**Who needs it**
- A firm rents small articulated robots to plastics moulders.
- Each hirer picks different parts, resets the gripper often and treats it roughly.
- The firm wants one vacuum gripper with four suction cups, set by hand to suit each part.

**Lifting**
- 1.08 kg in all (0.27 kg a cup) from a level face, at a quarter of the holding force. That asks for 42.4 N at -60 kPa.
- 0.5 kg from an upright face.
- Parts may still be at 80 °C, tilted by 5° and slightly curved.
- Each cup yields at least 15 mm on its own and presses with no more than 4 N.

**Setting**
- Cup pitch from 60 to 130 mm, lengthwise and crosswise independently.
- A recorded setting can be found again within 2 mm.
- One common hand tool resets everything.

**Fit**
- Robot wrist to ISO 9409-1-31.5-4-M5: four M5 threads on a 31.5 mm circle, a 20 H7 recess and a 5 mm pin on the circle between two threads. Some wrists have a 4 mm pin instead, opposite, 20 mm from the centre.
- The wrist bolts must be reachable with a straight driver.
- The cell supplies vacuum through an R 1/8 male fitting. No power is available at the wrist.

**Limits**
- No more than 210 x 210 x 170 mm and 600 g, both without hoses.
- The setting survives a 3 g emergency stop with the full load on.
- Dry indoor use, 10 to 40 °C.

**Business**
- 300 a year.
- Production cost up to €250 each, with any special tooling paid off in the first year.
- Worn or bent pieces can be replaced singly.

The designer's answer:

**Four cups and a frame that can follow them**

The load and the emergency stop fix the cup first. Lifting asks 42.4 N, or 10.6 N a cup, and at 0.06 N/mm² a lip 15 mm across would give it. But at 3 g the 1.08 kg pulls sideways with 32 N, and such cups hold only 0.5 x (42.4 - 10.6) = 16 N by friction, so the part could be thrown. Twice the need is 2 x (10.6 + 32 / 0.5) = 149 N. I take a 30 mm lip, which has 707 mm², and four of them give 170 N.

The same stop sizes the frame. The 32 N act at the cup lips, about 150 mm from where the gripper seats near the wrist. That is 4.8 N m, or about 6 N m with the gripper's own mass.

A slotted cross-shaped plate would be cheap, but diagonal slots change both pitches together. Four swinging arms can reach any pattern, but a cup at 65, 65 mm needs a 92 mm arm, and every oblong pattern means setting four angles and four lengths. I choose an H: one cross tube, two side tubes, and two cups on each side tube. Crosswise and lengthwise pitch are then separate slides, and the same clamps let the tubes turn toward a curved part.

I set the range to 50 to 150 mm, to leave margin round the brief. At 150 mm a stem block 16 mm wide ends 83 mm from the middle of its side tube. A rubber cap covers another 5.5 mm, so the tube is 180 mm long. The same sum for the connectors makes the cross tube 150 mm.

All three tubes are 12 x 0.6 mm hard-drawn stainless steel. Two cups pulling their full 85 N, 63.5 mm out from the hub clamp, put 85 x 63.5 / 58 = 93 MPa into the cross tube, which yields at about 450 MPa. Solid aluminium rod of the same diameter would weigh about 1.8 times as much, and repeated clamping would score it. Engraved lines every 2 mm, read at the edge of a block, bring back a recorded pitch. They run on inward to the hub clamp and the connectors, where they show how far a tube is slid off centre. The zero line is the longest.

**One clamp, six times**

Two crossing tubes have to be joined at two places, and a tube to a cup stem at four. If the stem's guide has the tubes' 12 mm diameter, one block does both jobs. It has two bores at right angles, 15 mm apart, each with a slit and an M4 screw.

At 1.5 N m a screw pulls with about 1500 / (0.2 x 4) = 1,875 N. Counting only that force on both sides of the tube, at a friction of 0.15, the clamp holds 2 x 0.15 x 1,875 x 6 = 3.4 N m. The jaw's leverage should raise this to about 12 N m, which is still to be tested. The emergency stop asks about 1.4 N m of each connector.

The cost aim decides how the block is made. Even a €10,000 casting die would add €33 to each gripper in the first year, and the bores, slits and threads would still need machining. So the 1,800 blocks a year are milled from 7075 aluminium, whose strength suits jaws that flex at every resetting.

**Reaching the wrist bolts**

The hub's head covers the bolt circle, so a one-piece hub and flange would block a straight driver. I split them. The 48 mm flange is bolted on alone, then the hub's 20 mm post plugs 10.5 mm deep into it, over a dowel that sets its angle. A 2 mm hole behind the dowel lets a punch drive it out.

Two M6 cone-point screws in the rim bear on seats in the post that lie 0.3 mm higher than the screws, so tightening draws the post down. At 2 N m they push inward with 2 x 2,000 / (0.2 x 6) = 3,300 N, and after friction the sloping flanks turn about 2,400 N of it downward. Acting 9.5 mm from the post's tipping edge, that holds more than 22 N m against the 6 N m needed. The points also pry upward on the flange, so it is 14.5 mm thick and keeps 3 mm over the threads.

The hub's head is also the air manifold. An Rc 1/8 inlet leads into a 6 mm gallery, which crosses two 3 mm drillings that end in four M5 ports. The push-in fittings sit low enough for a connector to pass over them with 0.75 mm to spare.

The cross tube lies in two lower seats keyed into the hub's face, under two clamp halves. A saddle cut into the hub itself would need more bar and more milling, and damage to it would scrap the hub. Four M4 screws at 1 N m give 5,000 N, which holds 2 x 0.15 x 5,000 x 6 = 9 N m. The stop asks for about 3.

The hub backs the seats, but the upper halves must bridge the tube. With 5.5 mm over it, the stress is at most 1,250 x 10 / 50 = 250 MPa, even if the tube touches only at the crown. 6061 yields at about 275 MPa. Half that thickness would quadruple the stress.

**Plungers that return**

Flat cups would leak on a tilted part, so I buy bellows cups, in silicone for the hot mouldings. With two and a half folds a 30 mm cup would stand about 36 mm high and bring the gripper to 170.5 mm and about 616 g. One and a half folds keep it to 22 mm and about 6 g, on an 11 mm button. Each sits on a sprung plunger with 20 mm of stroke. The spring has 0.6 mm wire, a mean diameter of 9.4 mm and twelve active coils, which gives 0.11 N/mm. Compressed by 5.5 mm when extended and 25.5 mm at full stroke, it pushes with 0.6 and 2.8 N.

Air could come up through a hollow rod, but that would weaken a 5.95 mm rod and take the place of the stop screw in its tail. I bring it into the moving head instead, through a hose barb, so no seal slides. The hose then has to follow the stroke. Soft 6 x 4 mm polyurethane in a bow of 30 mm radius puts about 26 N mm on the plunger. Over 24 mm of bushing, at a friction of 0.2, that is 0.4 N of drag.

Two oiled acetal bushes guide the rod. The guide's lip above them is 7 mm wide, so a 6.8 mm punch catches 0.4 mm of their rim and drives them out; a 6.5 mm lip would leave it only 0.2 mm. The lip still stops the plunger's 8.2 mm shoulder. The plunger is 7075, because its rod is what gets bent when a cup strikes something.

**Making and putting together**

At 300 a year nothing justifies a mould. Flange, hub and guides are turned from 6061 bar, with milling or drilling where needed. The plungers are turned from hexagon bar, which leaves flats for the ports. Seats and clamp halves are milled. The tubes are polished stock, cut and engraved. The springs are coiled from stainless wire. Cups, caps, bushes, fittings and screws are bought.

Assembly starts with the flange on the wrist or on a fixture, then the hub and its two side screws. Fittings, seats, cross tube and clamp halves follow, then connectors, side tubes, stem blocks and end caps. Each stem is built on the bench, dropped into its block and clamped. Cups and hoses are pushed on last. With its hose off, a bent plunger comes out with its stem by loosening one screw.

**Check against the brief**

- Level payload: met by calculation. The full 30 mm lip gives 4 x 707 x 0.06 = 170 N against the 42.4 N asked. Sealing only at the lip's inner edge, 29.2 mm across, would still give 161 N.
- Upright payload: to be tested on the hirer's parts. A friction of 0.5 gives 2.2 kg at the same factor. At 0.5 kg the side load makes the bushes drag 0.2 x 1.23 x (2 x 57.5 + 24) / 24 = 1.4 N, so a pressed plunger stays about 7 mm in, and further with the hose's drag, until the part is put down.
- Yield and pressing force: met, with 20 mm against 15 mm, and 2.8 N, or about 3.4 N with hose drag and the weight of the moving parts, against 4 N. At the 15 mm asked it is about 2.9 N, which leaves room for the spring's tolerance and a stiffer hose.
- Tilted, curved and 80 °C parts: to be tested.
- Indoor use at 10 to 40 °C: to be tested, since the hose stiffens in the cold.
- Pitch: met, 50 to 150 mm both ways against 60 to 130 mm. Below 86 mm crosswise the stem blocks must be taken off and refitted pointing inward. A large change may also need hoses of another length.
- Finding a setting again: to be tested. Pitch and slides off centre are read on lines 2 mm apart; scales that stopped short of the clamps would leave such slides without a mark. Angles are recorded and found again with a digital angle gauge, which has to go out with each gripper and isn't in the parts list yet: 1° moves a lip by up to 1.9 mm, but a mark on a 12 mm tube by only 0.1 mm. Two slides read to 0.5 mm and an angle to 0.2° leave a lip at most 2 x 0.5 + 0.2 x 1.9 = 1.4 mm out, lengthwise or crosswise.
- One tool: met. A 3 mm key fits every frame clamp and both post screws. Turned settings also need the angle gauge, which only measures.
- Wrist, pins, driver access and air inlet: met. The flange has four M5 clearance holes on a 31.5 mm circle, a 20 h7 boss, and holes for the 5 mm pin on that circle and the 4 mm pin opposite, 20 mm out. Its bolts lie open until the hub goes in, and the Rc 1/8 inlet takes the R 1/8 fitting.
- Size: met with the frame centred and square, 187 x 185 x 156.5 mm at the widest marked pitch with barbs pointing outward, against 210 x 210 x 170 mm. One side tube slid more than 23 mm off centre takes it past 210 mm; whether the limit binds such settings too is a question for the buyer. The hose bows reach about 50 mm from each stem.
- Mass: met by my tally of the pieces, about 550 g against 600 g, which is still to be confirmed by weighing.
- 3 g stop: met by calculation, for the frame's setting and for the part, which needs 149 N at twice the load and gets 170 N, or 161 N at the lip's inner edge. The friction of 0.5 and the grip of the 30 mm cup on its 11 mm button are to be tested. Should another stock cup fit better, size and mass leave room for one 35 mm high and 15 g.
- Cost: not costed. The shared block, stock tubes, bought small parts and absence of moulds serve it.
- Single replacement: met. Even the pressed-in bushes and dowel can be driven out with a punch, and needn't be changed with their guide or flange.
- Frequent resetting and rough use: to be tested. The pinch screws turn straight in the blocks' aluminium threads, which need steel inserts if they wear.

Two weak spots remain. The thin tube saves mass, but a pinch screw tightened well beyond 2 N m can leave it out of round, and only the user limits that torque. A tube has to be tried at the most a 3 mm key can give; if it stays crushed, the wall must grow, and 0.8 mm would add about 27 g, which fits the 600 g with the present cups but not with 15 g ones. And the hose leaves only 0.2 N of spring force to push a plunger fully out to its stop. Should one stick at 10 °C, the hose must be softer or its bow wider.

**Before release**

Release waits for the tests named above, a weighing and a costing. The 3 g stop comes first, with the smoothest parts and behind a guard, since a thrown part could hurt someone.

design.py (build123d, millimetres) builds the pieces and their assembly, and ends with product, the parts list, where each made piece names the folder of its shop programs. Its other words: bodies: what moves as one, the first standing still; joins: how the copies of a body hold; joints: a tree, each at 0 in the pose drawn; stops: copies that meet at the end of a range; springs: their two ends; cables: drawn only; order: each copy with the way it comes from, and how far; show: about six seconds of the product at work; stands: false if it is held, hung or bolted down; mounted: what a wall, door or bench holds; part_of: the larger machine; carries: the load of its use; yearly: how many are made in a year; spec: the ratings, loads, sizes and flows of such a product; drives: what moves each axis; tools: tool points with their payload.

FILE: design.py
"""H-frame vacuum gripper: four sprung bellows cups on a hand-set tube frame, standing on its robot flange."""

from math import cos, radians, tan

from build123d import *


# ---- Threads and holes
M3, M3_PITCH, M3_DRILL = 3, 0.5, 2.5
M4, M4_PITCH, M4_DRILL, M4_CLEAR = 4, 0.7, 3.3, 4.5
M5, M5_PITCH, M5_DRILL, M5_CLEAR = 5, 0.8, 4.2, 5.5
M6, M6_PITCH, M6_DRILL = 6, 1, 5
M4_HEAD_D, M4_HEAD_H, M4_COUNTERBORE = 7, 4, 8
M4_KEY, M4_KEY_DEPTH = 3, 2.2
DRILL_POINT = 140
THREAD_MOUTH = 0.2
REAM_STOCK, REAM_RUN_OUT = 0.2, 0.6
LEAD_IN = 0.4
EDGE = 0.5

# ---- Robot flange; its robot face is ISO 9409-1-31.5-4-M5
# It is bolted to the wrist alone, with its four bolts in the open. The gripper then plugs into its socket, and is locked from the side.
FLANGE_D = 48
FLANGE_T = 14.5  # leaves half their diameter of wall over the post screws, which pry upward
BOSS_D, BOSS_H = 19.99, 2.5  # 20 h7
BOLT_CIRCLE, BOLT_COUNT, BOLT_START = 31.5, 4, 45
BOLT_COUNTERBORE, BOLT_SINK = 9, 9  # for the four M5 cap screws with which the user bolts it to the wrist
LARGE_PIN_D = 5  # H7, on the bolt circle
SMALL_PIN_D, SMALL_PIN_R = 4, 20  # H7
SOCKET_D, SOCKET_DEPTH = 20, 10.5  # H7 seat of the hub's post
DOWEL_D, DOWEL_L, DOWEL_R = 3, 8, 7
DOWEL_SINK, DOWEL_PRESS = 4.5, 0.02  # pressed into the socket's floor
DOWEL_PUNCH_D = 2  # the hole behind it, through which a punch drives it out
DOWEL_DEPTH, DOWEL_PLAY = 4, 0.02  # the post slips over it

# ---- Post lock: two opposite cone-point screws bear on the lower flanks of two conical seats, and draw the post onto the socket's floor
# At 2 N m they press it down with 2400 N, which holds a tilt of 22 N m; gripper and payload ask 6 N m at 3 g.
POST_SCREW_L, POST_SCREW_TIP, POST_SCREW_KEY, POST_SCREW_KEY_DEPTH = 12, 1.5, 3, 3.5  # ISO 4027 M6, 90 degree point
POST_SCREW_Z = 4.5  # above the socket's floor
CONE_SEAT_D, CONE_SEAT_RISE = 6.6, 0.3  # the seats lie this much higher than the screws

# ---- Hub: a post and a manifold head
HUB_H, HEAD_H = 60, 19
HEAD_D, PORT_FLATS, INLET_FLATS = 45, 40, 42
POST_D, POST_FILLET = 19.97, 2  # 20 f7
PORT_PITCH = 11
PORT_DROP = 13.5  # low enough for a connector to pass over the fittings
PORT_THREAD, PORT_WAY = 5, 3
INLET_D, INLET_PITCH, INLET_DRILL = 9.728, 0.907, 8.5  # Rc 1/8 (ISO 7-1); its 1:16 taper is drawn and cut parallel, at the gauge diameter
INLET_DROP, INLET_THREAD = 11.5, 7
GALLERY_D, GALLERY_DEPTH = 6, 29
STRAP_THREAD = 9.5

# ---- Hub clamps: a keyed seat under the cross tube, and a clamp half over it
STRAP_L, STRAP_W = 30, 10
STRAP_PITCH, STRAP_SCREW_PITCH = 13, 20
SEAT_H, STRAP_GAP = 8, 1  # the gap leaves the screws' force on the tube
HALF_H = 11  # deeper than the seat, which the hub backs: it bridges the thin tube without folding onto it
STRAP_SCREW_L = 30
KEY_L, KEY_W, KEY_H = 12, 6, 2  # the pocket in the hub's face that locates and clocks a seat
KEY_PLAY, KEY_FLOOR_GAP = 0.05, 0.3  # comes off the seat's key
WASHER_D, WASHER_BORE, WASHER_T = 8, 4.3, 0.5
LOCK_WASHER_D, LOCK_WASHER_BORE, LOCK_WASHER_T, LOCK_WASHER_SLIT = 7, 4.1, 1.2, 0.5

# ---- Tubes and their scales
TUBE_D = 12  # polished stock tube, h9, used as drawn
TUBE_WALL, TUBE_CHAMFER = 0.6, 0.3
CLAMP_PLAY = 0.05
CLAMP_BORE = TUBE_D + CLAMP_PLAY  # a stock oversize reamer, since the tube is not machined
CROSS_TUBE_L, SIDE_TUBE_L = 150, 180
CROSS_ZERO, CROSS_SCALE = 32, 20  # cup pitch 50 to 90 with the stem blocks put on pointing inward, 110 to 150 outward, 86 at the hub
SIDE_ZERO, SIDE_SCALE = 17, 50  # cup pitch 50 to 150
CROSS_INNER, SIDE_INNER = 20, 8  # the lines run on inward from zero, to the hub clamp and the connector, and show a tube slid off centre
TICK_STEP, LONG_TICK_STEP = 2, 10
TICK_ARC, LONG_TICK_ARC, ZERO_TICK_ARC = 24, 40, 60
TICK_DEPTH = 0.15

# ---- End cap, a stock part
CAP_L, CAP_MOUTH_D, CAP_END_D, CAP_ROUND = 9, 13.5, 14.5, 0.5
CAP_FLOOR, CAP_BORE = 3.5, 11.3  # stretched over the tube

# ---- Clamp block: cross connector and stem block alike
# Pinch screws are tightened to 1.5 N m, and hold 12 N m; strap screws to 1 N m. Up to 2 N m a pinch clamp leaves tube and guide round within 0.02.
BLOCK_W, BLOCK_CHAMFER = 16, 1.5
BORE_OFFSET, BLOCK_END = 15, 16
SLIT = 1.5
PINCH_OFFSET = 10
PINCH_SCREW_L, PINCH_SINK = 10, 4.3  # 5.5 of thread in the far jaw, and neither end stands proud

# ---- Stem guide
STROKE = 20
GUIDE_FLANGE_D, GUIDE_FLANGE_T = 16, 3
GUIDE_D = TUBE_D
BODY_L, TAIL_D = 20, 10.5  # below the clamp it is turned down
WELL_D = 10.4
WELL_DEPTH = 8
RELIEF_D = 11.8  # round the thin wall of the well, so that the clamp grips only the 2 thick wall below it
LIP_BORE, LIP_T = 7, 1  # lets a 6.8 punch drive the bushes out, and still stops the plunger's shoulder
# Two bushes end to end in one reamed, uncoated seat guide the rod over 24; lip and stop washer shut them in.
# Pressed in, their bore closes from 6.10 to 6.06, which leaves 0.10 on the anodised rod, and 0.05 under the tightened clamp.
BUSH_D, BUSH_L, BUSH_COUNT = 8, 12, 2
BUSH_BORE, BUSH_PRESS = 6.1, 0.04  # bore and oversize as sold
BUSH_LEAD = 1  # the length of its tapered nose
BUSH_SEAT_L = BUSH_COUNT * BUSH_L
GUIDE_L = WELL_DEPTH + LIP_T + BUSH_SEAT_L

# ---- Plunger and spring: 0.11 N/mm, 0.6 N extended, 2.8 N at full stroke
ROD_D, SHOULDER_D = 5.95, 8.2  # the shoulder guides the spring and ends the stroke
STEM_HEX, STEM_HEAD_H = 12, 9
STEM_GAP = 24.5
NECK_D, NECK_H = 8, 3
BUTTON_D, BUTTON_H, BUTTON_CHAMFER = 11, 2.5, 1
AIR_BORE, AIR_MOUTH = 4.6, 0.8
STOP_SCREW_L, STOP_THREAD = 6, 6.5
STOP_WASHER_D, STOP_WASHER_BORE, STOP_WASHER_T = 9, 3.2, 0.8
STOP_HEAD_D, STOP_HEAD_H, STOP_HEAD_RIM, STOP_HEAD_TOP, STOP_HEAD_R = 5.7, 1.65, 0.3, 2.4, 3
STOP_KEY, STOP_KEY_DEPTH = 2, 1
SPRING_D, SPRING_WIRE, SPRING_COILS, SPRING_PRELOAD = 10, 0.6, 12, 5.5
SPRING_L = STEM_GAP + WELL_DEPTH
ROD_L = STEM_GAP + GUIDE_L
SHOULDER_L = SPRING_L - STROKE

# ---- Bellows cup, a stock part. Four lips of this width hold 170 N; keeping the payload in a 3 g stop asks 149 N.
CUP_D, CUP_H, CUP_THROAT = 30, 22, 12
LIP_EDGE, LIP_DEPTH = 0.4, 5
COLLAR_D, COLLAR_H = 18, 8
COLLAR_GROOVE_Z, COLLAR_GROOVE_R = 2.5, 0.5
FOLD_COUNT, FOLD_PITCH, CREST_D = 1, 6.4, 28
FOLD_WALL, FOLD_ROOT = 1, 0.6  # inner and outer grooves, this wide at the root, reach 6 past each other
CUP_GRIP = 0.8  # the collar is stretched a tenth over the plunger's neck
CUP_SQUEEZE = 0.4  # and squeezed an eighth between head and button, which seals it

# ---- Bought air fittings, M5, for 6 x 4 hose
GASKET_D, GASKET_T = 7, 0.5
STUD_L, FITTING_WAY = 4, 2.5
FITTING_HEX, FITTING_HEX_H = 7, 3
NIPPLE_D, NIPPLE_L, BARB_D, BARB_L, BARB_TIP_D = 4, 8, 4.8, 3, 3.4
PUSH_IN_D, PUSH_IN_L, PUSH_IN_CHAMFER = 10, 12.5, 1
RING_D, RING_T, RING_NECK_D, RING_TRAVEL = 10.5, 1.5, 8, 1.5
RING_SINK = 4

# ---- Hoses: soft clear polyurethane 6 x 4, 85 Shore A (15 MPa), cut about 210 long for this pitch
# The bow at the barb puts 26 N mm on the plunger: 0.4 N of drag at a friction of 0.2, against the spring's 0.6.
HOSE_D, HOSE_DEPTH = 6, 10.5
HOSE_BOW, HOSE_LEAN = 30, 12  # the bow's radius, and the angle by which it leans to pass the plunger's tail
HOSE_BEND, HOSE_RISE = 25, 5  # its quarter turn from the hub's fitting

# ---- Heights
POST_Z = BOSS_H + FLANGE_T - SOCKET_DEPTH
HUB_TOP = POST_Z + HUB_H
CROSS_Z = HUB_TOP + SEAT_H + STRAP_GAP / 2
HALF_TOP = CROSS_Z + STRAP_GAP / 2 + HALF_H
SIDE_Z = CROSS_Z + BORE_OFFSET
GUIDE_TOP = SIDE_Z + BLOCK_W / 2 + GUIDE_FLANGE_T
STEM_HEAD_Z = GUIDE_TOP + STEM_GAP
CUP_TOP = STEM_HEAD_Z + STEM_HEAD_H + CUP_H

# ---- The setting: readings on the scales, and the way that each free-turning barb points
CROSS_READING = 15
SIDE_READING = {1: 48, -1: 45}
SIDES = {"right": 1, "left": -1}
CORNERS = {"right rear": (1, 1), "left rear": (-1, 1), "left front": (-1, -1), "right front": (1, -1)}
BARB_ANGLES = (50, 140, 235, 0)
CONNECTOR_X = CROSS_ZERO + CROSS_READING + BLOCK_W / 2
BLOCK_Y = {side: SIDE_ZERO + reading + BLOCK_W / 2 for side, reading in SIDE_READING.items()}

FLIP = Rot(180, 0, 0)


def turned(outline):
    """A solid of revolution about Z, from its outline as (radius, z)."""
    with BuildPart() as solid:
        with BuildSketch(Plane.XZ):
            Polygon(*outline, align=None)
        revolve(axis=Axis.Z)
    return solid.part


def point_length(d):
    return d / 2 / tan(radians(DRILL_POINT / 2))


def drilled_depth(thread_depth, pitch):
    """A blind thread is drilled two and a half pitches deeper."""
    return thread_depth + 2.5 * pitch


def blind_hole(d, depth, mouth=0):
    """A drilled hole from z = 0 down, with its point and a chamfered mouth."""
    top = [(d / 2 + mouth, 0), (d / 2, -mouth)] if mouth else [(d / 2, 0)]
    return turned([(0, 0), *top, (d / 2, -depth), (0, -depth - point_length(d))])


def reamed_hole(d, depth):
    """A blind dowel hole from z = 0 down; its drill goes on past the reamer."""
    drill, end = d - REAM_STOCK, depth + REAM_RUN_OUT
    return turned([(0, 0), (d / 2 + THREAD_MOUTH, 0), (d / 2, -THREAD_MOUTH), (d / 2, -depth),
                   (drill / 2, -depth), (drill / 2, -end), (0, -end - point_length(drill))])


def tapped_hole(d, pitch, drill, depth):
    """A blind thread from z = 0 down."""
    end = drilled_depth(depth, pitch)
    return turned([(0, 0), (d / 2 + THREAD_MOUTH, 0), (d / 2, -THREAD_MOUTH), (d / 2, -depth),
                   (drill / 2, -depth), (drill / 2, -end), (0, -end - point_length(drill))])


def through_hole(d, length, mouth):
    """A hole from z = 0 down, chamfered at both mouths."""
    return turned([(0, 0), (d / 2 + mouth, 0), (d / 2, -mouth), (d / 2, mouth - length), (d / 2 + mouth, -length), (0, -length)])


def key(length, width, height):
    """A round-ended key along Y from z = 0 down, with a lead-in at its end."""
    with BuildPart() as tenon:
        with BuildSketch():
            SlotOverall(length, width, rotation=90)
        extrude(amount=-height)
        chamfer(tenon.faces().sort_by(Axis.Z)[0].edges(), LEAD_IN)
    return tenon.part


def hexagon(across_flats, height):
    """A hexagon from z = 0 up with a flat toward +y, its corners turned off at 30 degrees."""
    flat, corner = across_flats / 2, across_flats / 2 / cos(radians(30))
    drop = (corner - flat) * tan(radians(30))
    with BuildPart() as prism:
        with BuildSketch():
            RegularPolygon(corner, 6)
        extrude(amount=height)
        add(turned([(0, 0), (flat, 0), (2 * corner - flat, 2 * drop), (2 * corner - flat, height - 2 * drop), (flat, height), (0, height)]),
            mode=Mode.INTERSECT)
    return prism.part


def from_both_sides(radius, z):
    """Two opposite places on the X axis, z pointing out."""
    return [Pos(side * radius, 0, z) * Rot(0, side * 90, 0) for side in SIDES.values()]


def make_robot_flange():
    with BuildPart() as flange:
        with BuildSketch(Plane.XY.offset(BOSS_H)):
            Circle(FLANGE_D / 2)
        extrude(amount=FLANGE_T)
        chamfer(flange.edges().filter_by(GeomType.CIRCLE), EDGE)
        with BuildSketch():
            Circle(BOSS_D / 2)
        extrude(amount=BOSS_H)
        chamfer(flange.edges().sort_by(Axis.Z)[0], EDGE)
        with Locations((0, 0, BOSS_H + FLANGE_T)):
            Hole(SOCKET_D / 2, SOCKET_DEPTH)
            chamfer(flange.faces().sort_by(Axis.Z)[-1].inner_wires()[0].edges(), LEAD_IN)
            with PolarLocations(BOLT_CIRCLE / 2, BOLT_COUNT, BOLT_START):
                CounterBoreHole(M5_CLEAR / 2, BOLT_COUNTERBORE / 2, BOLT_SINK)
            with Locations((0, BOLT_CIRCLE / 2)):
                add(through_hole(LARGE_PIN_D, FLANGE_T, LEAD_IN), mode=Mode.SUBTRACT)
            with Locations((0, -SMALL_PIN_R)):
                add(through_hole(SMALL_PIN_D, FLANGE_T, LEAD_IN), mode=Mode.SUBTRACT)
        with Locations(*from_both_sides(FLANGE_D / 2, POST_Z + POST_SCREW_Z)):
            CounterSinkHole(M6 / 2, M6 / 2 + LEAD_IN, FLANGE_D / 2, 90)
        with Locations((0, -DOWEL_R, POST_Z)):
            add(reamed_hole(DOWEL_D - DOWEL_PRESS, DOWEL_SINK), mode=Mode.SUBTRACT)
            Hole(DOWEL_PUNCH_D / 2)
    return flange.part


def port_places():
    """The four outlets in the hub's flats, z pointing out."""
    return [Pos(side * PORT_FLATS / 2, y, HUB_H - PORT_DROP) * Rot(0, side * 90, 0)
            for side in SIDES.values() for y in (PORT_PITCH / 2, -PORT_PITCH / 2)]


def make_hub():
    post, rim, under = POST_D / 2, HEAD_D / 2, HUB_H - HEAD_H
    with BuildPart() as hub:
        with BuildSketch(Plane.XZ) as outline:
            Polygon((0, 0), (post - EDGE, 0), (post, EDGE), (post, under), (rim - EDGE, under), (rim, under + EDGE),
                    (rim, HUB_H - EDGE), (rim - EDGE, HUB_H), (0, HUB_H), align=None)
            fillet(outline.vertices().sort_by_distance((post, under))[0], POST_FILLET)
        revolve(axis=Axis.Z)
        with BuildPart(mode=Mode.INTERSECT) as flats:
            Box(PORT_FLATS, INLET_FLATS, HUB_H, align=(Align.CENTER, Align.CENTER, Align.MIN))
            chamfer(flats.faces().sort_by(Axis.Z)[-1].edges(), EDGE)
        # Air: the inlet's gallery crosses two drillings that end in the four outlets
        with Locations(Pos(0, INLET_FLATS / 2, HUB_H - INLET_DROP) * Rot(-90, 0, 0)):
            add(tapped_hole(INLET_D, INLET_PITCH, INLET_DRILL, INLET_THREAD), mode=Mode.SUBTRACT)
            add(blind_hole(GALLERY_D, GALLERY_DEPTH), mode=Mode.SUBTRACT)
        with Locations(*port_places()):
            add(tapped_hole(M5, M5_PITCH, M5_DRILL, PORT_THREAD), mode=Mode.SUBTRACT)
            add(blind_hole(PORT_WAY, PORT_FLATS / 2), mode=Mode.SUBTRACT)
        with Locations((0, 0, HUB_H)):
            with GridLocations(STRAP_PITCH, STRAP_SCREW_PITCH, 2, 2):
                add(tapped_hole(M4, M4_PITCH, M4_DRILL, STRAP_THREAD), mode=Mode.SUBTRACT)
        with BuildSketch(Plane.XY.offset(HUB_H)):
            with GridLocations(STRAP_PITCH, 0, 2, 1):
                SlotOverall(KEY_L, KEY_W, rotation=90)
        extrude(amount=-KEY_H - KEY_FLOOR_GAP, mode=Mode.SUBTRACT)
        mouths = hub.faces().sort_by(Axis.Z)[-1].inner_wires().sort_by(SortBy.LENGTH)[-2:]
        chamfer(mouths.edges(), LEAD_IN)
        with Locations(*from_both_sides(post, POST_SCREW_Z + CONE_SEAT_RISE)):
            add(turned([(0, 0), (CONE_SEAT_D / 2, 0), (0, -CONE_SEAT_D / 2)]), mode=Mode.SUBTRACT)
        with Locations(Pos(0, -DOWEL_R, 0) * FLIP):
            add(reamed_hole(DOWEL_D + DOWEL_PLAY, DOWEL_DEPTH), mode=Mode.SUBTRACT)
    return hub.part


def strap(height):
    """One side of a hub clamp. Its back lies at z = 0."""
    with BuildPart() as half:
        with BuildSketch(Plane.YZ) as section:
            Rectangle(STRAP_L, height, align=(Align.CENTER, Align.MIN))
            with Locations((0, height + STRAP_GAP / 2)):
                Circle(CLAMP_BORE / 2, mode=Mode.SUBTRACT)
            chamfer(section.edges().filter_by(GeomType.CIRCLE).vertices().group_by(Axis.Y)[-1], LEAD_IN)
        extrude(amount=STRAP_W / 2, both=True)
        chamfer(half.faces().sort_by(Axis.Z)[0].edges(), LEAD_IN)
        with Locations((0, 0, height)):
            with GridLocations(0, STRAP_SCREW_PITCH, 1, 2):
                CounterSinkHole(M4_CLEAR / 2, M4_CLEAR / 2 + LEAD_IN, height, 90)
    return half.part


def make_clamp_half():
    return strap(HALF_H)


def make_clamp_seat():
    """The lower side, with a key on its back."""
    with BuildPart() as seat:
        add(strap(SEAT_H))
        add(key(KEY_L - KEY_PLAY, KEY_W - KEY_PLAY, KEY_H))
    return seat.part


def tick(arc):
    """One V-shaped line of a scale, across the top of a tube that lies along X."""
    root = TUBE_D / 2 - TICK_DEPTH
    with BuildPart() as groove:
        with BuildSketch(Plane.XZ.rotated((-arc / 2, 0, 0))):
            Polygon((0, root), (2 * TICK_DEPTH, root + 2 * TICK_DEPTH), (-2 * TICK_DEPTH, root + 2 * TICK_DEPTH), align=None)
        revolve(axis=Axis.X, revolution_arc=arc)
    return groove.part


def tick_arc(reading):
    """The zero line is the longest."""
    if reading == 0:
        return ZERO_TICK_ARC
    return TICK_ARC if reading % LONG_TICK_STEP else LONG_TICK_ARC


def scale_tube(length, zero, span, inner):
    """A frame tube along X with two scales that run outward from its middle clamp."""
    with BuildPart() as tube:
        with BuildSketch(Plane.YZ):
            Circle(TUBE_D / 2)
        extrude(amount=length / 2, both=True)
        chamfer(tube.edges().filter_by(GeomType.CIRCLE), TUBE_CHAMFER)
        with Locations(Plane.YZ):
            Hole(TUBE_D / 2 - TUBE_WALL)
        for arc in (ZERO_TICK_ARC, LONG_TICK_ARC, TICK_ARC):
            readings = [r for r in range(-inner, span + 1, TICK_STEP) if tick_arc(r) == arc]
            with Locations(*[(side * (zero + r), 0, 0) for side in SIDES.values() for r in readings]):
                add(tick(arc), mode=Mode.SUBTRACT)
    return tube.part


def make_cross_tube():
    return scale_tube(CROSS_TUBE_L, CROSS_ZERO, CROSS_SCALE, CROSS_INNER)


def make_side_tube():
    return scale_tube(SIDE_TUBE_L, SIDE_ZERO, SIDE_SCALE, SIDE_INNER)


# The block's two clamps, each with its bore along y, its screw's head toward +z and its slit toward -x
BLOCK_CLAMPS = [Location(), Location(Plane((BORE_OFFSET, 0, 0), x_dir=(-1, 0, 0), z_dir=(0, -1, 0)))]


def clamp_cuts():
    """What is cut from one end of a clamp block."""
    half = BLOCK_W / 2
    with BuildPart() as cuts:
        with Locations(Pos(0, half, 0) * Rot(-90, 0, 0)):
            add(through_hole(CLAMP_BORE, BLOCK_W, LEAD_IN))
        Box(BLOCK_END, BLOCK_W, SLIT, align=(Align.MAX, Align.CENTER, Align.CENTER))
        with Locations((-PINCH_OFFSET, 0, 0)):
            add(turned([(0, half), (M4_COUNTERBORE / 2, half), (M4_COUNTERBORE / 2, half - PINCH_SINK), (M4_CLEAR / 2, half - PINCH_SINK),
                        (M4_CLEAR / 2, 0), (M4 / 2, 0), (M4 / 2, -half), (0, -half)]))
    return cuts.part


def make_clamp_block():
    with BuildPart() as block:
        with Locations((BORE_OFFSET / 2, 0, 0)):
            Box(BORE_OFFSET + 2 * BLOCK_END, BLOCK_W, BLOCK_W)
        ends = block.faces().sort_by(Axis.X)
        chamfer(ends[0].edges().filter_by(Axis.Y) + ends[-1].edges().filter_by(Axis.Z), BLOCK_CHAMFER)
        with Locations(*BLOCK_CLAMPS):
            add(clamp_cuts(), mode=Mode.SUBTRACT)
    return block.part


def make_stem_guide():
    """Its top face lies at z = 0: the spring's well, a lip that ends the stroke, and the seat of the bushes."""
    with BuildPart() as guide:
        for d, length in ((GUIDE_FLANGE_D, GUIDE_FLANGE_T), (GUIDE_D, BODY_L), (TAIL_D, GUIDE_L)):
            with BuildSketch():
                Circle(d / 2)
            extrude(amount=-length)
        tail, body, _, top = (level.sort_by(SortBy.RADIUS)[-1] for level in guide.edges().filter_by(GeomType.CIRCLE).group_by(Axis.Z))
        chamfer([tail, body], LEAD_IN)
        chamfer(top, EDGE)
        with BuildSketch(Plane.XY.offset(-GUIDE_FLANGE_T)):
            Circle(GUIDE_FLANGE_D / 2)
            Circle(RELIEF_D / 2, mode=Mode.SUBTRACT)
        extrude(amount=GUIDE_FLANGE_T - WELL_DEPTH, mode=Mode.SUBTRACT)
        Hole(LIP_BORE / 2)
        CounterSinkHole(WELL_D / 2, WELL_D / 2 + LEAD_IN, WELL_DEPTH, 90)
        with Locations(Pos(0, 0, -GUIDE_L) * FLIP):
            Hole((BUSH_D - REAM_STOCK) / 2, BUSH_SEAT_L)
            CounterSinkHole(BUSH_D / 2, BUSH_D / 2 + LEAD_IN, BUSH_SEAT_L - REAM_RUN_OUT, 90)
    return guide.part


# The two ports of a plunger's head, z pointing out
BARB_PORT, PLUG_PORT = (Pos(0, way * STEM_HEX / 2, STEM_HEAD_H / 2) * Rot(-way * 90, 0, 0) for way in (1, -1))


def make_plunger():
    """The underside of its head lies at z = 0."""
    rod, neck, button = ROD_D / 2, NECK_D / 2, BUTTON_D / 2
    neck_top = STEM_HEAD_H + NECK_H
    tip = neck_top + BUTTON_H
    with BuildPart() as plunger:
        add(hexagon(STEM_HEX, STEM_HEAD_H))
        add(turned([(0, 0), (SHOULDER_D / 2, 0), (SHOULDER_D / 2, -SHOULDER_L), (rod, -SHOULDER_L),
                    (rod, LEAD_IN - ROD_L), (rod - LEAD_IN, -ROD_L), (0, -ROD_L)]))
        add(turned([(0, STEM_HEAD_H), (neck, STEM_HEAD_H), (neck, neck_top), (button, neck_top),
                    (button, tip - BUTTON_CHAMFER), (button - BUTTON_CHAMFER, tip), (0, tip)]))
        with Locations((0, 0, tip)):
            add(blind_hole(AIR_BORE, tip - STEM_HEAD_H / 2, AIR_MOUTH), mode=Mode.SUBTRACT)
        with Locations(BARB_PORT):
            add(through_hole(M5, STEM_HEX, THREAD_MOUTH), mode=Mode.SUBTRACT)
        with Locations(Pos(0, 0, -ROD_L) * FLIP):
            add(tapped_hole(M3, M3_PITCH, M3_DRILL, STOP_THREAD), mode=Mode.SUBTRACT)
    return plunger.part


def ring(outside, bore, height):
    with BuildPart() as tube:
        with BuildSketch():
            Circle(outside / 2)
            Circle(bore / 2, mode=Mode.SUBTRACT)
        extrude(amount=height)
    return tube.part


def make_spring():
    """The room that the coil takes as fitted."""
    return ring(SPRING_D, SPRING_D - 2 * SPRING_WIRE, SPRING_L)


# ---- Bought parts

def cup_outline():
    """The cup's wall in section, x the radius and y the height."""
    collar, throat, socket = COLLAR_D / 2, CUP_THROAT / 2, (BUTTON_D - CUP_GRIP) / 2
    neck, neck_top, button_top = (NECK_D - CUP_GRIP) / 2, NECK_H + CUP_SQUEEZE, NECK_H + BUTTON_H
    crest, nose = CREST_D / 2, FOLD_ROOT + 2 * FOLD_WALL
    levels = [CUP_H - LIP_DEPTH - k * FOLD_PITCH / 2 for k in range(2 * FOLD_COUNT, -1, -1)]
    # Valleys and crests take turns; at each the wall runs round the root of a groove, with a nose on its other side
    outside = [(crest, z + way * nose / 2) if k % 2 else (throat + FOLD_WALL, z + way * FOLD_ROOT / 2) for k, z in enumerate(levels) for way in (-1, 1)]
    inside = [(crest - FOLD_WALL, z + way * FOLD_ROOT / 2) if k % 2 else (throat, z + way * nose / 2) for k, z in enumerate(levels) for way in (-1, 1)][1:]
    noses = [corner for corner in outside + inside if corner[0] in (crest, throat)]
    roots = [corner for corner in outside + inside if corner not in noses]
    with BuildSketch() as wall:
        Polygon((neck + BUTTON_CHAMFER, 0), (collar - EDGE, 0), (collar, EDGE), (collar, COLLAR_H), *outside,
                (CUP_D / 2, CUP_H - LIP_EDGE), (CUP_D / 2, CUP_H), (CUP_D / 2 - LIP_EDGE, CUP_H), *inside[::-1],
                (throat, button_top), (socket - BUTTON_CHAMFER, button_top), (socket, button_top - BUTTON_CHAMFER),
                (socket, neck_top), (neck, neck_top), (neck, BUTTON_CHAMFER), align=None)
        for corners, radius in ((roots, FOLD_ROOT / 2), ([(collar, COLLAR_H), *noses], nose / 2)):
            fillet([wall.vertices().sort_by_distance(corner)[0] for corner in corners], radius)
        with Locations((collar, COLLAR_GROOVE_Z)):
            Circle(COLLAR_GROOVE_R, mode=Mode.SUBTRACT)
    return wall.sketch


def make_bellows_cup():
    with BuildPart() as cup:
        with BuildSketch(Plane.XZ):
            add(cup_outline())
        revolve(axis=Axis.Z)
    return cup.part


def make_end_cap():
    """The tube's end lies at z = 0."""
    mouth, bore = CAP_FLOOR - CAP_L, CAP_BORE / 2
    with BuildPart() as cap:
        with BuildSketch(Plane.XZ) as outline:
            Polygon((0, 0), (bore, 0), (bore, mouth + LEAD_IN), (bore + LEAD_IN / 2, mouth), (CAP_MOUTH_D / 2, mouth),
                    (CAP_END_D / 2, CAP_FLOOR), (0, CAP_FLOOR), align=None)
            fillet(outline.vertices().sort_by(Axis.X)[-1], CAP_ROUND)
        revolve(axis=Axis.Z)
    return cap.part


def make_cap_screw(length):
    shank, head = M4 / 2, M4_HEAD_D / 2
    with BuildPart() as screw:
        add(turned([(0, -length), (shank - LEAD_IN, -length), (shank, LEAD_IN - length), (shank, 0), (head, 0),
                    (head, M4_HEAD_H - LEAD_IN), (head - LEAD_IN, M4_HEAD_H), (0, M4_HEAD_H)]))
        with BuildSketch(Plane.XY.offset(M4_HEAD_H)):
            RegularPolygon(M4_KEY / 2, 6, major_radius=False)
        extrude(amount=-M4_KEY_DEPTH, mode=Mode.SUBTRACT)
    return screw.part


def make_post_screw():
    """Its socket end lies at z = 0."""
    shank, tip = M6 / 2, POST_SCREW_TIP / 2
    with BuildPart() as screw:
        add(turned([(0, 0), (shank - EDGE, 0), (shank, -EDGE), (shank, shank - tip - POST_SCREW_L), (tip, -POST_SCREW_L), (0, -POST_SCREW_L)]))
        with BuildSketch():
            RegularPolygon(POST_SCREW_KEY / 2, 6, major_radius=False)
        extrude(amount=-POST_SCREW_KEY_DEPTH, mode=Mode.SUBTRACT)
    return screw.part


def make_stop_screw():
    shank, head = M3 / 2, STOP_HEAD_D / 2
    with BuildPart() as screw:
        with BuildSketch(Plane.XZ):
            with BuildLine():
                Polyline((STOP_HEAD_TOP / 2, STOP_HEAD_H), (0, STOP_HEAD_H), (0, -STOP_SCREW_L), (shank - LEAD_IN, -STOP_SCREW_L),
                         (shank, LEAD_IN - STOP_SCREW_L), (shank, 0), (head, 0), (head, STOP_HEAD_RIM))
                RadiusArc((head, STOP_HEAD_RIM), (STOP_HEAD_TOP / 2, STOP_HEAD_H), -STOP_HEAD_R)
            make_face()
        revolve(axis=Axis.Z)
        with BuildSketch(Plane.XY.offset(STOP_HEAD_H)):
            RegularPolygon(STOP_KEY / 2, 6, major_radius=False)
        extrude(amount=-STOP_KEY_DEPTH, mode=Mode.SUBTRACT)
    return screw.part


def make_washer():
    return ring(WASHER_D, WASHER_BORE, WASHER_T)


def make_stop_washer():
    return ring(STOP_WASHER_D, STOP_WASHER_BORE, STOP_WASHER_T)


def make_lock_washer():
    with BuildPart() as washer:
        add(ring(LOCK_WASHER_D, LOCK_WASHER_BORE, LOCK_WASHER_T))
        Box(LOCK_WASHER_D, LOCK_WASHER_SLIT, LOCK_WASHER_T, align=(Align.MIN, Align.CENTER, Align.MIN), mode=Mode.SUBTRACT)
    return washer.part


def make_dowel():
    with BuildPart() as dowel:
        Cylinder(DOWEL_D / 2, DOWEL_L, align=(Align.CENTER, Align.CENTER, Align.MIN))
        chamfer(dowel.edges().filter_by(GeomType.CIRCLE), DOWEL_D / 10)
    return dowel.part


def make_guide_bush():
    bore, rim = BUSH_BORE / 2, (BUSH_D + BUSH_PRESS) / 2
    with BuildPart() as bush:
        add(turned([(bore, 0), (rim, 0), (rim, BUSH_L - BUSH_LEAD), (rim - LEAD_IN, BUSH_L), (bore, BUSH_L)]))
    return bush.part


def make_gasket():
    return ring(GASKET_D, M5, GASKET_T)


def stud():
    """The M5 end of a fitting, below its shoulder at z = 0."""
    return turned([(0, 0), (M5 / 2, 0), (M5 / 2, LEAD_IN - STUD_L), (M5 / 2 - LEAD_IN, -STUD_L), (0, -STUD_L)])


def make_port_plug():
    with BuildPart() as plug:
        add(hexagon(FITTING_HEX, FITTING_HEX_H))
        add(stud())
    return plug.part


def make_hose_barb():
    tip = FITTING_HEX_H + NIPPLE_L
    with BuildPart() as barb:
        add(make_port_plug())
        add(turned([(0, FITTING_HEX_H), (NIPPLE_D / 2, FITTING_HEX_H), (NIPPLE_D / 2, tip - BARB_L), (BARB_D / 2, tip - BARB_L),
                    (BARB_D / 2, tip - BARB_L + EDGE), (BARB_TIP_D / 2, tip), (0, tip)]))
        Hole(FITTING_WAY / 2)
    return barb.part


def make_push_in_body():
    rim = PUSH_IN_D / 2
    with BuildPart() as body:
        add(turned([(0, 0), (rim - PUSH_IN_CHAMFER, 0), (rim, PUSH_IN_CHAMFER), (rim, PUSH_IN_L), (RING_NECK_D / 2, PUSH_IN_L),
                    (RING_NECK_D / 2, PUSH_IN_L - RING_SINK), (HOSE_D / 2, PUSH_IN_L - RING_SINK),
                    (HOSE_D / 2, PUSH_IN_L - HOSE_DEPTH), (0, PUSH_IN_L - HOSE_DEPTH)]))
        add(stud())
        with BuildSketch():
            RegularPolygon(FITTING_WAY / 2, 6, major_radius=False)
        extrude(amount=PUSH_IN_L, both=True, mode=Mode.SUBTRACT)
    return body.part


def make_release_ring():
    bore, neck, top = HOSE_D / 2, RING_NECK_D / 2, RING_TRAVEL + RING_T
    with BuildPart() as release:
        add(turned([(bore, -RING_SINK), (neck, -RING_SINK), (neck, RING_TRAVEL), (RING_D / 2, RING_TRAVEL), (RING_D / 2, top - LEAD_IN),
                    (RING_D / 2 - LEAD_IN, top), (bore + LEAD_IN, top), (bore, top - LEAD_IN)]))
    return release.part

# ---- Places
HUB_AT = Pos(0, 0, POST_Z)
POST_SCREW_R = POST_D / 2 - CONE_SEAT_D / 2 + CONE_SEAT_RISE + POST_SCREW_TIP / 2 + POST_SCREW_L
POST_SCREWS_AT = from_both_sides(POST_SCREW_R, POST_Z + POST_SCREW_Z)
PORTS_AT = [HUB_AT * port for port in port_places()]
STRAP_SCREWS_AT = [Pos(0, 0, HALF_TOP) * place for place in GridLocations(STRAP_PITCH, STRAP_SCREW_PITCH, 2, 2)]
CONNECTORS_AT = [Pos(side * CONNECTOR_X, 0, SIDE_Z) * Rot(0, 90, 0) for side in SIDES.values()]
STEM_BLOCKS_AT = [Pos(side * CONNECTOR_X, end * BLOCK_Y[side], SIDE_Z) * Rot(0, 0, 90 - side * 90) for side, end in CORNERS.values()]
PINCH_SCREWS_AT = [block * clamp * Pos(-PINCH_OFFSET, 0, BLOCK_W / 2 - PINCH_SINK)
                   for block in CONNECTORS_AT + STEM_BLOCKS_AT for clamp in BLOCK_CLAMPS]
STEMS_XY = [(side * (CONNECTOR_X + BORE_OFFSET), end * BLOCK_Y[side]) for side, end in CORNERS.values()]
PLUNGERS_AT = [Pos(x, y, STEM_HEAD_Z) * Rot(0, 0, angle - 90) for (x, y), angle in zip(STEMS_XY, BARB_ANGLES)]
ON_GASKET = Pos(0, 0, GASKET_T)

if __name__ == "__main__":
    clamp_seat, clamp_half, clamp_block = make_clamp_seat(), make_clamp_half(), make_clamp_block()
    side_tube, end_cap = make_side_tube(), make_end_cap()
    guide, bush, plunger, spring, cup = make_stem_guide(), make_guide_bush(), make_plunger(), make_spring(), make_bellows_cup()
    post_screw, strap_screw, pinch_screw = make_post_screw(), make_cap_screw(STRAP_SCREW_L), make_cap_screw(PINCH_SCREW_L)
    stop_screw, stop_washer, washer, lock_washer = make_stop_screw(), make_stop_washer(), make_washer(), make_lock_washer()
    gasket, barb, plug, push_in, release_ring = make_gasket(), make_hose_barb(), make_port_plug(), make_push_in_body(), make_release_ring()
    assembly = Compound(children=[
        Location() * make_robot_flange(),  # Robot flange-1
        HUB_AT * make_hub(),  # Hub-1
        Pos(0, -DOWEL_R, POST_Z - DOWEL_SINK) * make_dowel(),  # Dowel-1
        *[place * post_screw for place in POST_SCREWS_AT],  # Post screw
        *[port * gasket for port in PORTS_AT],  # Gasket
        *[port * ON_GASKET * push_in for port in PORTS_AT],  # Push-in fitting
        *[port * ON_GASKET * Pos(0, 0, PUSH_IN_L) * release_ring for port in PORTS_AT],  # Release ring
        *[Pos(side * STRAP_PITCH / 2, 0, HUB_TOP) * clamp_seat for side in SIDES.values()],  # Clamp seat
        *[Pos(side * STRAP_PITCH / 2, 0, HALF_TOP) * FLIP * clamp_half for side in SIDES.values()],  # Clamp half
        *[place * washer for place in STRAP_SCREWS_AT],  # Washer
        *[place * Pos(0, 0, WASHER_T) * lock_washer for place in STRAP_SCREWS_AT],  # Lock washer
        *[place * Pos(0, 0, WASHER_T + LOCK_WASHER_T) * strap_screw for place in STRAP_SCREWS_AT],  # Strap screw
        Pos(0, 0, CROSS_Z) * make_cross_tube(),  # Cross tube-1
        *[Pos(side * CONNECTOR_X, 0, SIDE_Z) * Rot(0, 0, 90) * side_tube for side in SIDES.values()],  # Side tube
        *[place * clamp_block for place in CONNECTORS_AT + STEM_BLOCKS_AT],  # Clamp block
        *[place * pinch_screw for place in PINCH_SCREWS_AT],  # Pinch screw
        *[Pos(side * CROSS_TUBE_L / 2, 0, CROSS_Z) * Rot(0, side * 90, 0) * end_cap for side in SIDES.values()],  # End cap
        *[Pos(side * CONNECTOR_X, end * SIDE_TUBE_L / 2, SIDE_Z) * Rot(-end * 90, 0, 0) * end_cap for side, end in CORNERS.values()],  # End cap
        *[Pos(x, y, GUIDE_TOP) * guide for x, y in STEMS_XY],  # Stem guide
        *[Pos(x, y, GUIDE_TOP - GUIDE_L + k * BUSH_L) * bush for x, y in STEMS_XY for k in reversed(range(BUSH_COUNT))],  # Guide bush
        *[Pos(x, y, GUIDE_TOP - WELL_DEPTH) * spring for x, y in STEMS_XY],  # Spring
        *[place * plunger for place in PLUNGERS_AT],  # Plunger
        *[place * Pos(0, 0, -ROD_L) * FLIP * stop_washer for place in PLUNGERS_AT],  # Stop washer
        *[place * Pos(0, 0, -ROD_L - STOP_WASHER_T) * FLIP * stop_screw for place in PLUNGERS_AT],  # Stop screw
        *[place * port * gasket for place in PLUNGERS_AT for port in (BARB_PORT, PLUG_PORT)],  # Gasket
        *[place * BARB_PORT * ON_GASKET * barb for place in PLUNGERS_AT],  # Hose barb
        *[place * PLUG_PORT * ON_GASKET * plug for place in PLUNGERS_AT],  # Port plug
        *[place * Pos(0, 0, STEM_HEAD_H) * cup for place in PLUNGERS_AT],  # Bellows cup
    ])


def copies(piece, *numbers):
    return [f"{piece}-{n}" for n in numbers]


def put(names, way, travel):
    return {"put": names, "from": [round(v, 6) for v in way], "travel": travel}


def axis_of(place):
    """The way in which a placed part's z points."""
    return tuple(Plane(place).z_dir)


def setting(name, on, moves, at, axis, low, high, clamp):
    """A clamp on a tube: loosened, it slides and turns; its screw keeps the setting."""
    # It turns all round only with the hoses off; their length sets no limit here
    return {"name": name, "type": "turn-slide", "on": on, "moves": moves, "at": at, "axis": axis,
            "range": {"slide": [low, high]}, "holds_by": clamp}


def male_thread(d, pitch, length):
    return [{"male": True, "d": d, "pitch": pitch, "from": [0, 0, 0], "to": [0, 0, -length]}]


def stop(joint, at, *between):
    return {"joint": f"{joint}.slide", "at": at, "between": list(between)}


UP, DOWN = (0, 0, 1), (0, 0, -1)
FOUR = (1, 2, 3, 4)
CAP_COVER = CAP_L - CAP_FLOOR
TO_HUB = CONNECTOR_X - BLOCK_W / 2 - PORT_FLATS / 2
TO_CROSS_CAP = CROSS_TUBE_L / 2 - CAP_COVER - CONNECTOR_X - BLOCK_W / 2
CUP_FORCE = 10.6  # asked of each cup in lifting: four times its payload
M5_STUD = male_thread(M5, M5_PITCH, STUD_L)

bodies = {"hub": ["Robot flange-1", "Hub-1"], "cross tube": ["Cross tube-1", *copies("End cap", 1, 2)]}
joints = [setting("cross tube", "hub", "cross tube", [0, 0, CROSS_Z], [1, 0, 0], -TO_HUB, TO_HUB, ["Clamp half-1", "Cross tube-1"])]
stops = [stop("cross tube", -TO_HUB, "Clamp block-1", "Hub-1"), stop("cross tube", TO_HUB, "Clamp block-2", "Hub-1")]
# Here "press" is also a rubber cap or cup stretched over its seat, and "glue" is a thread-locker that a key undoes
joins = [[cap, "Cross tube-1", "press"] for cap in copies("End cap", 1, 2)]
joins += [["Dowel-1", "Robot flange-1", "press"]]
springs = []
order = [
    # The flange is bolted to the wrist, or to the assembly fixture, before the hub stands over its bolts
    put(["Robot flange-1"], UP, 20), put(["Dowel-1"], UP, 20), put(["Hub-1"], UP, 15),
    *[put([f"Post screw-{n}"], axis_of(place), 20) for n, place in enumerate(POST_SCREWS_AT, 1)],
    *[put(names, axis_of(PORTS_AT[n - 1]), 20) for n in FOUR for names in ([f"Gasket-{n}"], [f"Push-in fitting-{n}", f"Release ring-{n}"])],
    put(copies("Clamp seat", 1, 2), UP, 15), put(["Cross tube-1"], UP, 15), put(copies("Clamp half", 1, 2), UP, 15),
    *[put([f"Strap screw-{n}", f"Lock washer-{n}", f"Washer-{n}"], UP, STRAP_SCREW_L + 5) for n in FOUR],
]

for n, (name, side) in enumerate(SIDES.items(), 1):
    connector, tube, block = f"{name} connector", f"{name} tube", f"Clamp block-{n}"
    rear, front = (k for k, (s, _) in enumerate(CORNERS.values(), 3) if s == side)
    free = BLOCK_Y[side] - BLOCK_W
    bodies[connector] = [block, *copies("Pinch screw", 2 * n - 1, 2 * n)]
    bodies[tube] = [f"Side tube-{n}", *copies("End cap", rear, front)]
    joints += [setting(connector, "cross tube", connector, [side * CONNECTOR_X, 0, CROSS_Z], [side, 0, 0], -TO_HUB, TO_CROSS_CAP, [block, "Cross tube-1"]),
               setting(tube, connector, tube, [side * CONNECTOR_X, 0, SIDE_Z], [0, 1, 0], -free, free, [block, f"Side tube-{n}"])]
    stops += [stop(connector, -TO_HUB, block, "Hub-1"), stop(connector, TO_CROSS_CAP, block, f"End cap-{n}"),
              stop(tube, -free, f"Clamp block-{rear}", block), stop(tube, free, f"Clamp block-{front}", block)]
    order += [put([block], (side, 0, 0), 35), put([f"Pinch screw-{2 * n}"], axis_of(PINCH_SCREWS_AT[2 * n - 1]), 20),
              put([f"Side tube-{n}"], (0, 1, 0), 105), put([f"Pinch screw-{2 * n - 1}"], axis_of(PINCH_SCREWS_AT[2 * n - 2]), 20),
              put([f"End cap-{n}"], (side, 0, 0), 12)]

for n, (name, (side, end)) in enumerate(CORNERS.items(), 1):
    k, tube_number = n + 2, 1 if side > 0 else 2
    holder, stem, block, tube = f"{name} block", f"{name} plunger", f"Clamp block-{k}", f"Side tube-{tube_number}"
    x, y = STEMS_XY[n - 1]
    bushes = copies("Guide bush", 2 * n - 1, 2 * n)
    inward, outward = BLOCK_W - BLOCK_Y[side], SIDE_TUBE_L / 2 - CAP_COVER - BLOCK_W / 2 - BLOCK_Y[side]
    barb_way, plug_way = (axis_of(PLUNGERS_AT[n - 1] * port) for port in (BARB_PORT, PLUG_PORT))
    # The spring goes with the block, though its upper end follows the plunger
    bodies[holder] = [block, *copies("Pinch screw", 2 * k - 1, 2 * k), f"Stem guide-{n}", *bushes, f"Spring-{n}"]
    bodies[stem] = [f"Plunger-{n}", f"Stop washer-{n}", f"Stop screw-{n}", *copies("Gasket", 2 * n + 3, 2 * n + 4),
                    f"Hose barb-{n}", f"Port plug-{n}", f"Bellows cup-{n}"]
    # For a cross pitch under 86 the block is taken off and put on pointing inward, which is no joint
    joints += [setting(holder, f"{name.split()[0]} tube", holder, [side * CONNECTOR_X, y, SIDE_Z], [0, end, 0], inward, outward, [block, tube]),
               {"name": stem, "type": "turn-slide", "on": holder, "moves": stem, "at": [x, y, GUIDE_TOP], "axis": list(DOWN),
                "range": {"slide": [0, STROKE]}}]
    stops += [stop(holder, inward, block, f"Clamp block-{tube_number}"), stop(holder, outward, block, f"End cap-{k}"),
              stop(stem, 0, f"Stop washer-{n}", bushes[-1]), stop(stem, STROKE, f"Plunger-{n}", f"Stem guide-{n}")]
    joins += [[f"End cap-{k}", tube, "press"], [f"Stem guide-{n}", block, "clamp"], *[[bush, f"Stem guide-{n}", "press"] for bush in bushes],
              [f"Bellows cup-{n}", f"Plunger-{n}", "press"], [f"Stop screw-{n}", f"Plunger-{n}", "glue"]]
    springs.append({"copy": f"Spring-{n}", "from": [holder, [x, y, GUIDE_TOP - WELL_DEPTH]], "to": [stem, [x, y, STEM_HEAD_Z]]})
    order += [
        put([block], (0, end, 0), 35), put([f"Pinch screw-{2 * k - 1}"], UP, 20), put([f"End cap-{k}"], (0, end, 0), 12),
        {"group": f"{name} stem", "steps": [
            put([f"Stem guide-{n}"], UP, 25), *[put([bush], DOWN, 30) for bush in bushes], put([f"Spring-{n}"], UP, 15), put([f"Plunger-{n}"], UP, 65),
            put([f"Stop washer-{n}"], DOWN, 10), put([f"Stop screw-{n}"], DOWN, 15),
            put([f"Gasket-{2 * n + 3}"], barb_way, 10), put([f"Hose barb-{n}"], barb_way, 10),
            put([f"Gasket-{2 * n + 4}"], plug_way, 10), put([f"Port plug-{n}"], plug_way, 10)]},
        put([f"@{name} stem"], UP, 40), put([f"Pinch screw-{2 * k}"], (0, -side, 0), 20), put([f"Bellows cup-{n}"], UP, 12),
    ]


def each(names, joint, value):
    return {f"{name} {joint}": value for name in names}


def block_readings(reading):
    return {f"{name} block.slide": reading - SIDE_READING[side] for name, (side, _) in CORNERS.items()}


def on_hose(body, at, way):
    return [body, [round(v, 3) for v in at], [round(v, 3) for v in way]]


def hose(name, plunger):
    """From the floor of a push-in fitting, under the side tube and past the plunger's tail, and up in a half circle that takes the stroke, onto the barb."""
    (side, end), holder, stem = CORNERS[name], f"{name} block", f"{name} plunger"
    fitting = Plane(next(port for port in PORTS_AT if port.position.X * side > 0 and port.position.Y * end > 0) * ON_GASKET)
    barb = Plane(plunger * BARB_PORT * ON_GASKET)
    floor, mouth = (fitting.origin + fitting.z_dir * (PUSH_IN_L + z) for z in (-HOSE_DEPTH, RING_TRAVEL + RING_T))
    root, tip = (barb.origin + barb.z_dir * (FITTING_HEX_H + z) for z in (0, NIPPLE_L))
    under = mouth + Vector(side * HOSE_BEND, end * HOSE_BEND, HOSE_RISE)
    down = Vector(DOWN).rotate(Axis((0, 0, 0), barb.z_dir), -side * end * HOSE_LEAN)
    foot, crown = tip + down * 2 * HOSE_BOW, tip + (down + barb.z_dir) * HOSE_BOW
    return {"d": HOSE_D, "finish": "clear", "through": [
        on_hose("hub", floor, fitting.z_dir), on_hose("hub", mouth, fitting.z_dir), on_hose("hub", under, (0, end, 0)),
        on_hose(holder, foot, barb.z_dir), on_hose(stem, crown, -down), on_hose(stem, tip, -barb.z_dir), on_hose(stem, root, -barb.z_dir)]}


def air(inlet, outlet):
    return {"of": "air", "bar": -0.6, "in": list(inlet.position), "out": list(outlet.position), "bore": FITTING_WAY}


# Vacuum runs from the inlet through gallery, push-in fitting, hose, barb and plunger head to each cup.
# Ejector, release valve and vacuum switch belong to the robot cell. Each path is listed up to its hose and on from it
flows = [air(HUB_AT * Pos(0, INLET_FLATS / 2 - 1, HUB_H - INLET_DROP), port * Pos(0, 0, PUSH_IN_L)) for port in PORTS_AT]
flows += [air(place * BARB_PORT * Pos(0, 0, FITTING_HEX_H + NIPPLE_L - 1), place * Pos(0, 0, STEM_HEAD_H + CUP_H - LIP_DEPTH)) for place in PLUNGERS_AT]

STRAP_SCREW = f"socket cap screw M4 x {STRAP_SCREW_L} with captive spring and plain washers (SEMS)"
PUSH_IN = "push-in fitting M5 for 6 mm hose, round body with inner hexagon"
product = {
    "name": "H-frame vacuum gripper with four bellows cups",
    "yearly": 300,
    "pieces": {
        "Robot flange": {"folder": "robot_flange", "material": "aluminium 6061-T6", "finish": "aluminium"},
        "Hub": {"folder": "hub", "material": "aluminium 6061-T6", "finish": "aluminium"},
        "Clamp seat": {"folder": "clamp_seat", "material": "aluminium 6061-T6", "finish": "aluminium"},
        "Clamp half": {"folder": "clamp_half", "material": "aluminium 6061-T6", "finish": "aluminium"},
        "Clamp block": {"folder": "clamp_block", "material": "aluminium 7075-T6", "finish": "aluminium"},
        "Cross tube": {"folder": "cross_tube", "material": "stainless steel 304", "finish": "stainless steel"},  # hard drawn, 450 MPa
        "Side tube": {"folder": "side_tube", "material": "stainless steel 304", "finish": "stainless steel"},  # hard drawn, 450 MPa
        "Stem guide": {"folder": "stem_guide", "material": "aluminium 6061-T6", "finish": "aluminium"},
        "Plunger": {"folder": "plunger", "material": "aluminium 7075-T6", "finish": "aluminium"},  # the grade lets the rod bear a knock
        "Spring": {"folder": "spring", "material": "stainless steel 304", "finish": "stainless steel"},  # spring-hard wire
        "Bellows cup": {"bought": "push-on bellows suction cup D30, 1.5 folds, for an 11 button", "material": "silicone", "finish": "#c8502c rubber", "grams": 6},
        "End cap": {"bought": "push-on end cap for 12 tube", "material": "rubber NBR", "finish": "black rubber", "grams": 1},
        "Post screw": {"bought": f"cone-point set screw M6 x {POST_SCREW_L} (ISO 4027) with locking patch", "material": "stainless steel 304", "finish": "stainless steel",
                       "grams": 1.9, "threads": male_thread(M6, M6_PITCH, POST_SCREW_L - (M6 - POST_SCREW_TIP) / 2)},
        "Strap screw": {"bought": STRAP_SCREW, "material": "stainless steel 304", "finish": "stainless steel", "grams": 3.9,
                        "threads": male_thread(M4, M4_PITCH, STRAP_SCREW_L)},
        "Pinch screw": {"bought": f"ISO4762 M4x{PINCH_SCREW_L}", "finish": "stainless steel"},
        "Stop screw": {"bought": f"ISO7380 M3x{STOP_SCREW_L}", "finish": "stainless steel"},
        "Stop washer": {"bought": "large washer 3.2 x 9 x 0.8 (ISO 7093)", "material": "stainless steel 304", "finish": "stainless steel", "grams": 0.35},
        "Washer": {"bought": STRAP_SCREW, "material": "stainless steel 304", "finish": "stainless steel", "grams": 0.15},
        "Lock washer": {"bought": STRAP_SCREW, "material": "stainless steel 304", "finish": "stainless steel", "grams": 0.2},
        "Dowel": {"bought": f"ISO2338 {DOWEL_D}x{DOWEL_L}"},
        "Guide bush": {"bought": f"oiled acetal sleeve bearing 6 x {BUSH_D} x {BUSH_L}", "material": "acetal (POM)", "finish": "dark grey plastic", "grams": 0.35},
        "Gasket": {"bought": "sealing washer M5, 7 x 0.5, black nylon", "material": "PA6", "finish": "black plastic", "grams": 0.02},
        "Hose barb": {"bought": "barb fitting M5 for 6 x 4 hose", "material": "brass C360", "finish": "nickel", "grams": 1.9, "threads": M5_STUD},
        "Port plug": {"bought": "hexagon plug M5", "material": "brass C360", "finish": "nickel", "grams": 1.6, "threads": M5_STUD},
        "Push-in fitting": {"bought": PUSH_IN, "material": "brass C360", "finish": "nickel", "grams": 5, "threads": M5_STUD},
        "Release ring": {"bought": PUSH_IN, "material": "acetal (POM)", "finish": "light grey plastic", "grams": 0.3},
    },
    "drives": [],
    "bodies": bodies,
    "joins": joins,
    "joints": joints,
    "stops": stops,
    "springs": springs,
    # Nothing is electric. These are the four hoses, pushed on last, once the pitch is set
    "cables": [hose(name, plunger) for name, plunger in zip(CORNERS, PLUNGERS_AT)],
    "order": order,
    "tools": [{"on": f"Bellows cup-{n}", "at": [x, y, CUP_TOP], "payload_kg": round(CUP_FORCE / 4 / 9.81, 2)} for n, (x, y) in enumerate(STEMS_XY, 1)],
    "carries": [{"on": copies("Bellows cup", *FOUR), "newtons": 4 * CUP_FORCE, "way": list(UP)}],
    "show": [
        {"move": {**each(SIDES, "connector.slide", -CROSS_READING), **block_readings(0)}, "seconds": 1.2},
        {"move": each(CORNERS, "plunger.slide", STROKE), "seconds": 0.5},
        {"move": each(CORNERS, "plunger.slide", 0), "seconds": 0.4},
        {"move": {"cross tube.slide": 10, "cross tube.turn": 12, "right connector.turn": 8, "left connector.turn": 8,
                  **each(SIDES, "tube.slide", 12), "right tube.turn": -10, "left tube.turn": 10,
                  **{f"{name} block.turn": -10 * side * end for name, (side, end) in CORNERS.items()}, **block_readings(25)}, "seconds": 1.1},
        {"move": each(CORNERS, "plunger.slide", STROKE * 0.7), "seconds": 0.5},
        {"move": each(CORNERS, "plunger.slide", 0), "seconds": 0.4},
        {"move": {"cross tube.slide": 0, "cross tube.turn": 0, **each(SIDES, "connector.turn", 0), **each(SIDES, "tube.slide", 0),
                  **each(SIDES, "tube.turn", 0), **each(CORNERS, "block.turn", 0),
                  **each(SIDES, "connector.slide", CROSS_SCALE - CROSS_READING), **block_readings(SIDE_SCALE)}, "seconds": 1.1},
        {"move": each(CORNERS, "plunger.slide", STROKE), "seconds": 0.5},
        {"move": each(CORNERS, "plunger.slide", 0), "seconds": 0.4},
    ],
    "stands": False,
    "mounted": ["Robot flange-1"],
    "part_of": "articulated robot",
    "spec": {"size": [None, 187, 156.5], "grams": 550, "flows": flows,
             "mates": [["Robot flange-1", f"PCD {BOLT_CIRCLE}"], ["Hub-1", "Rc1/8"]]},
}
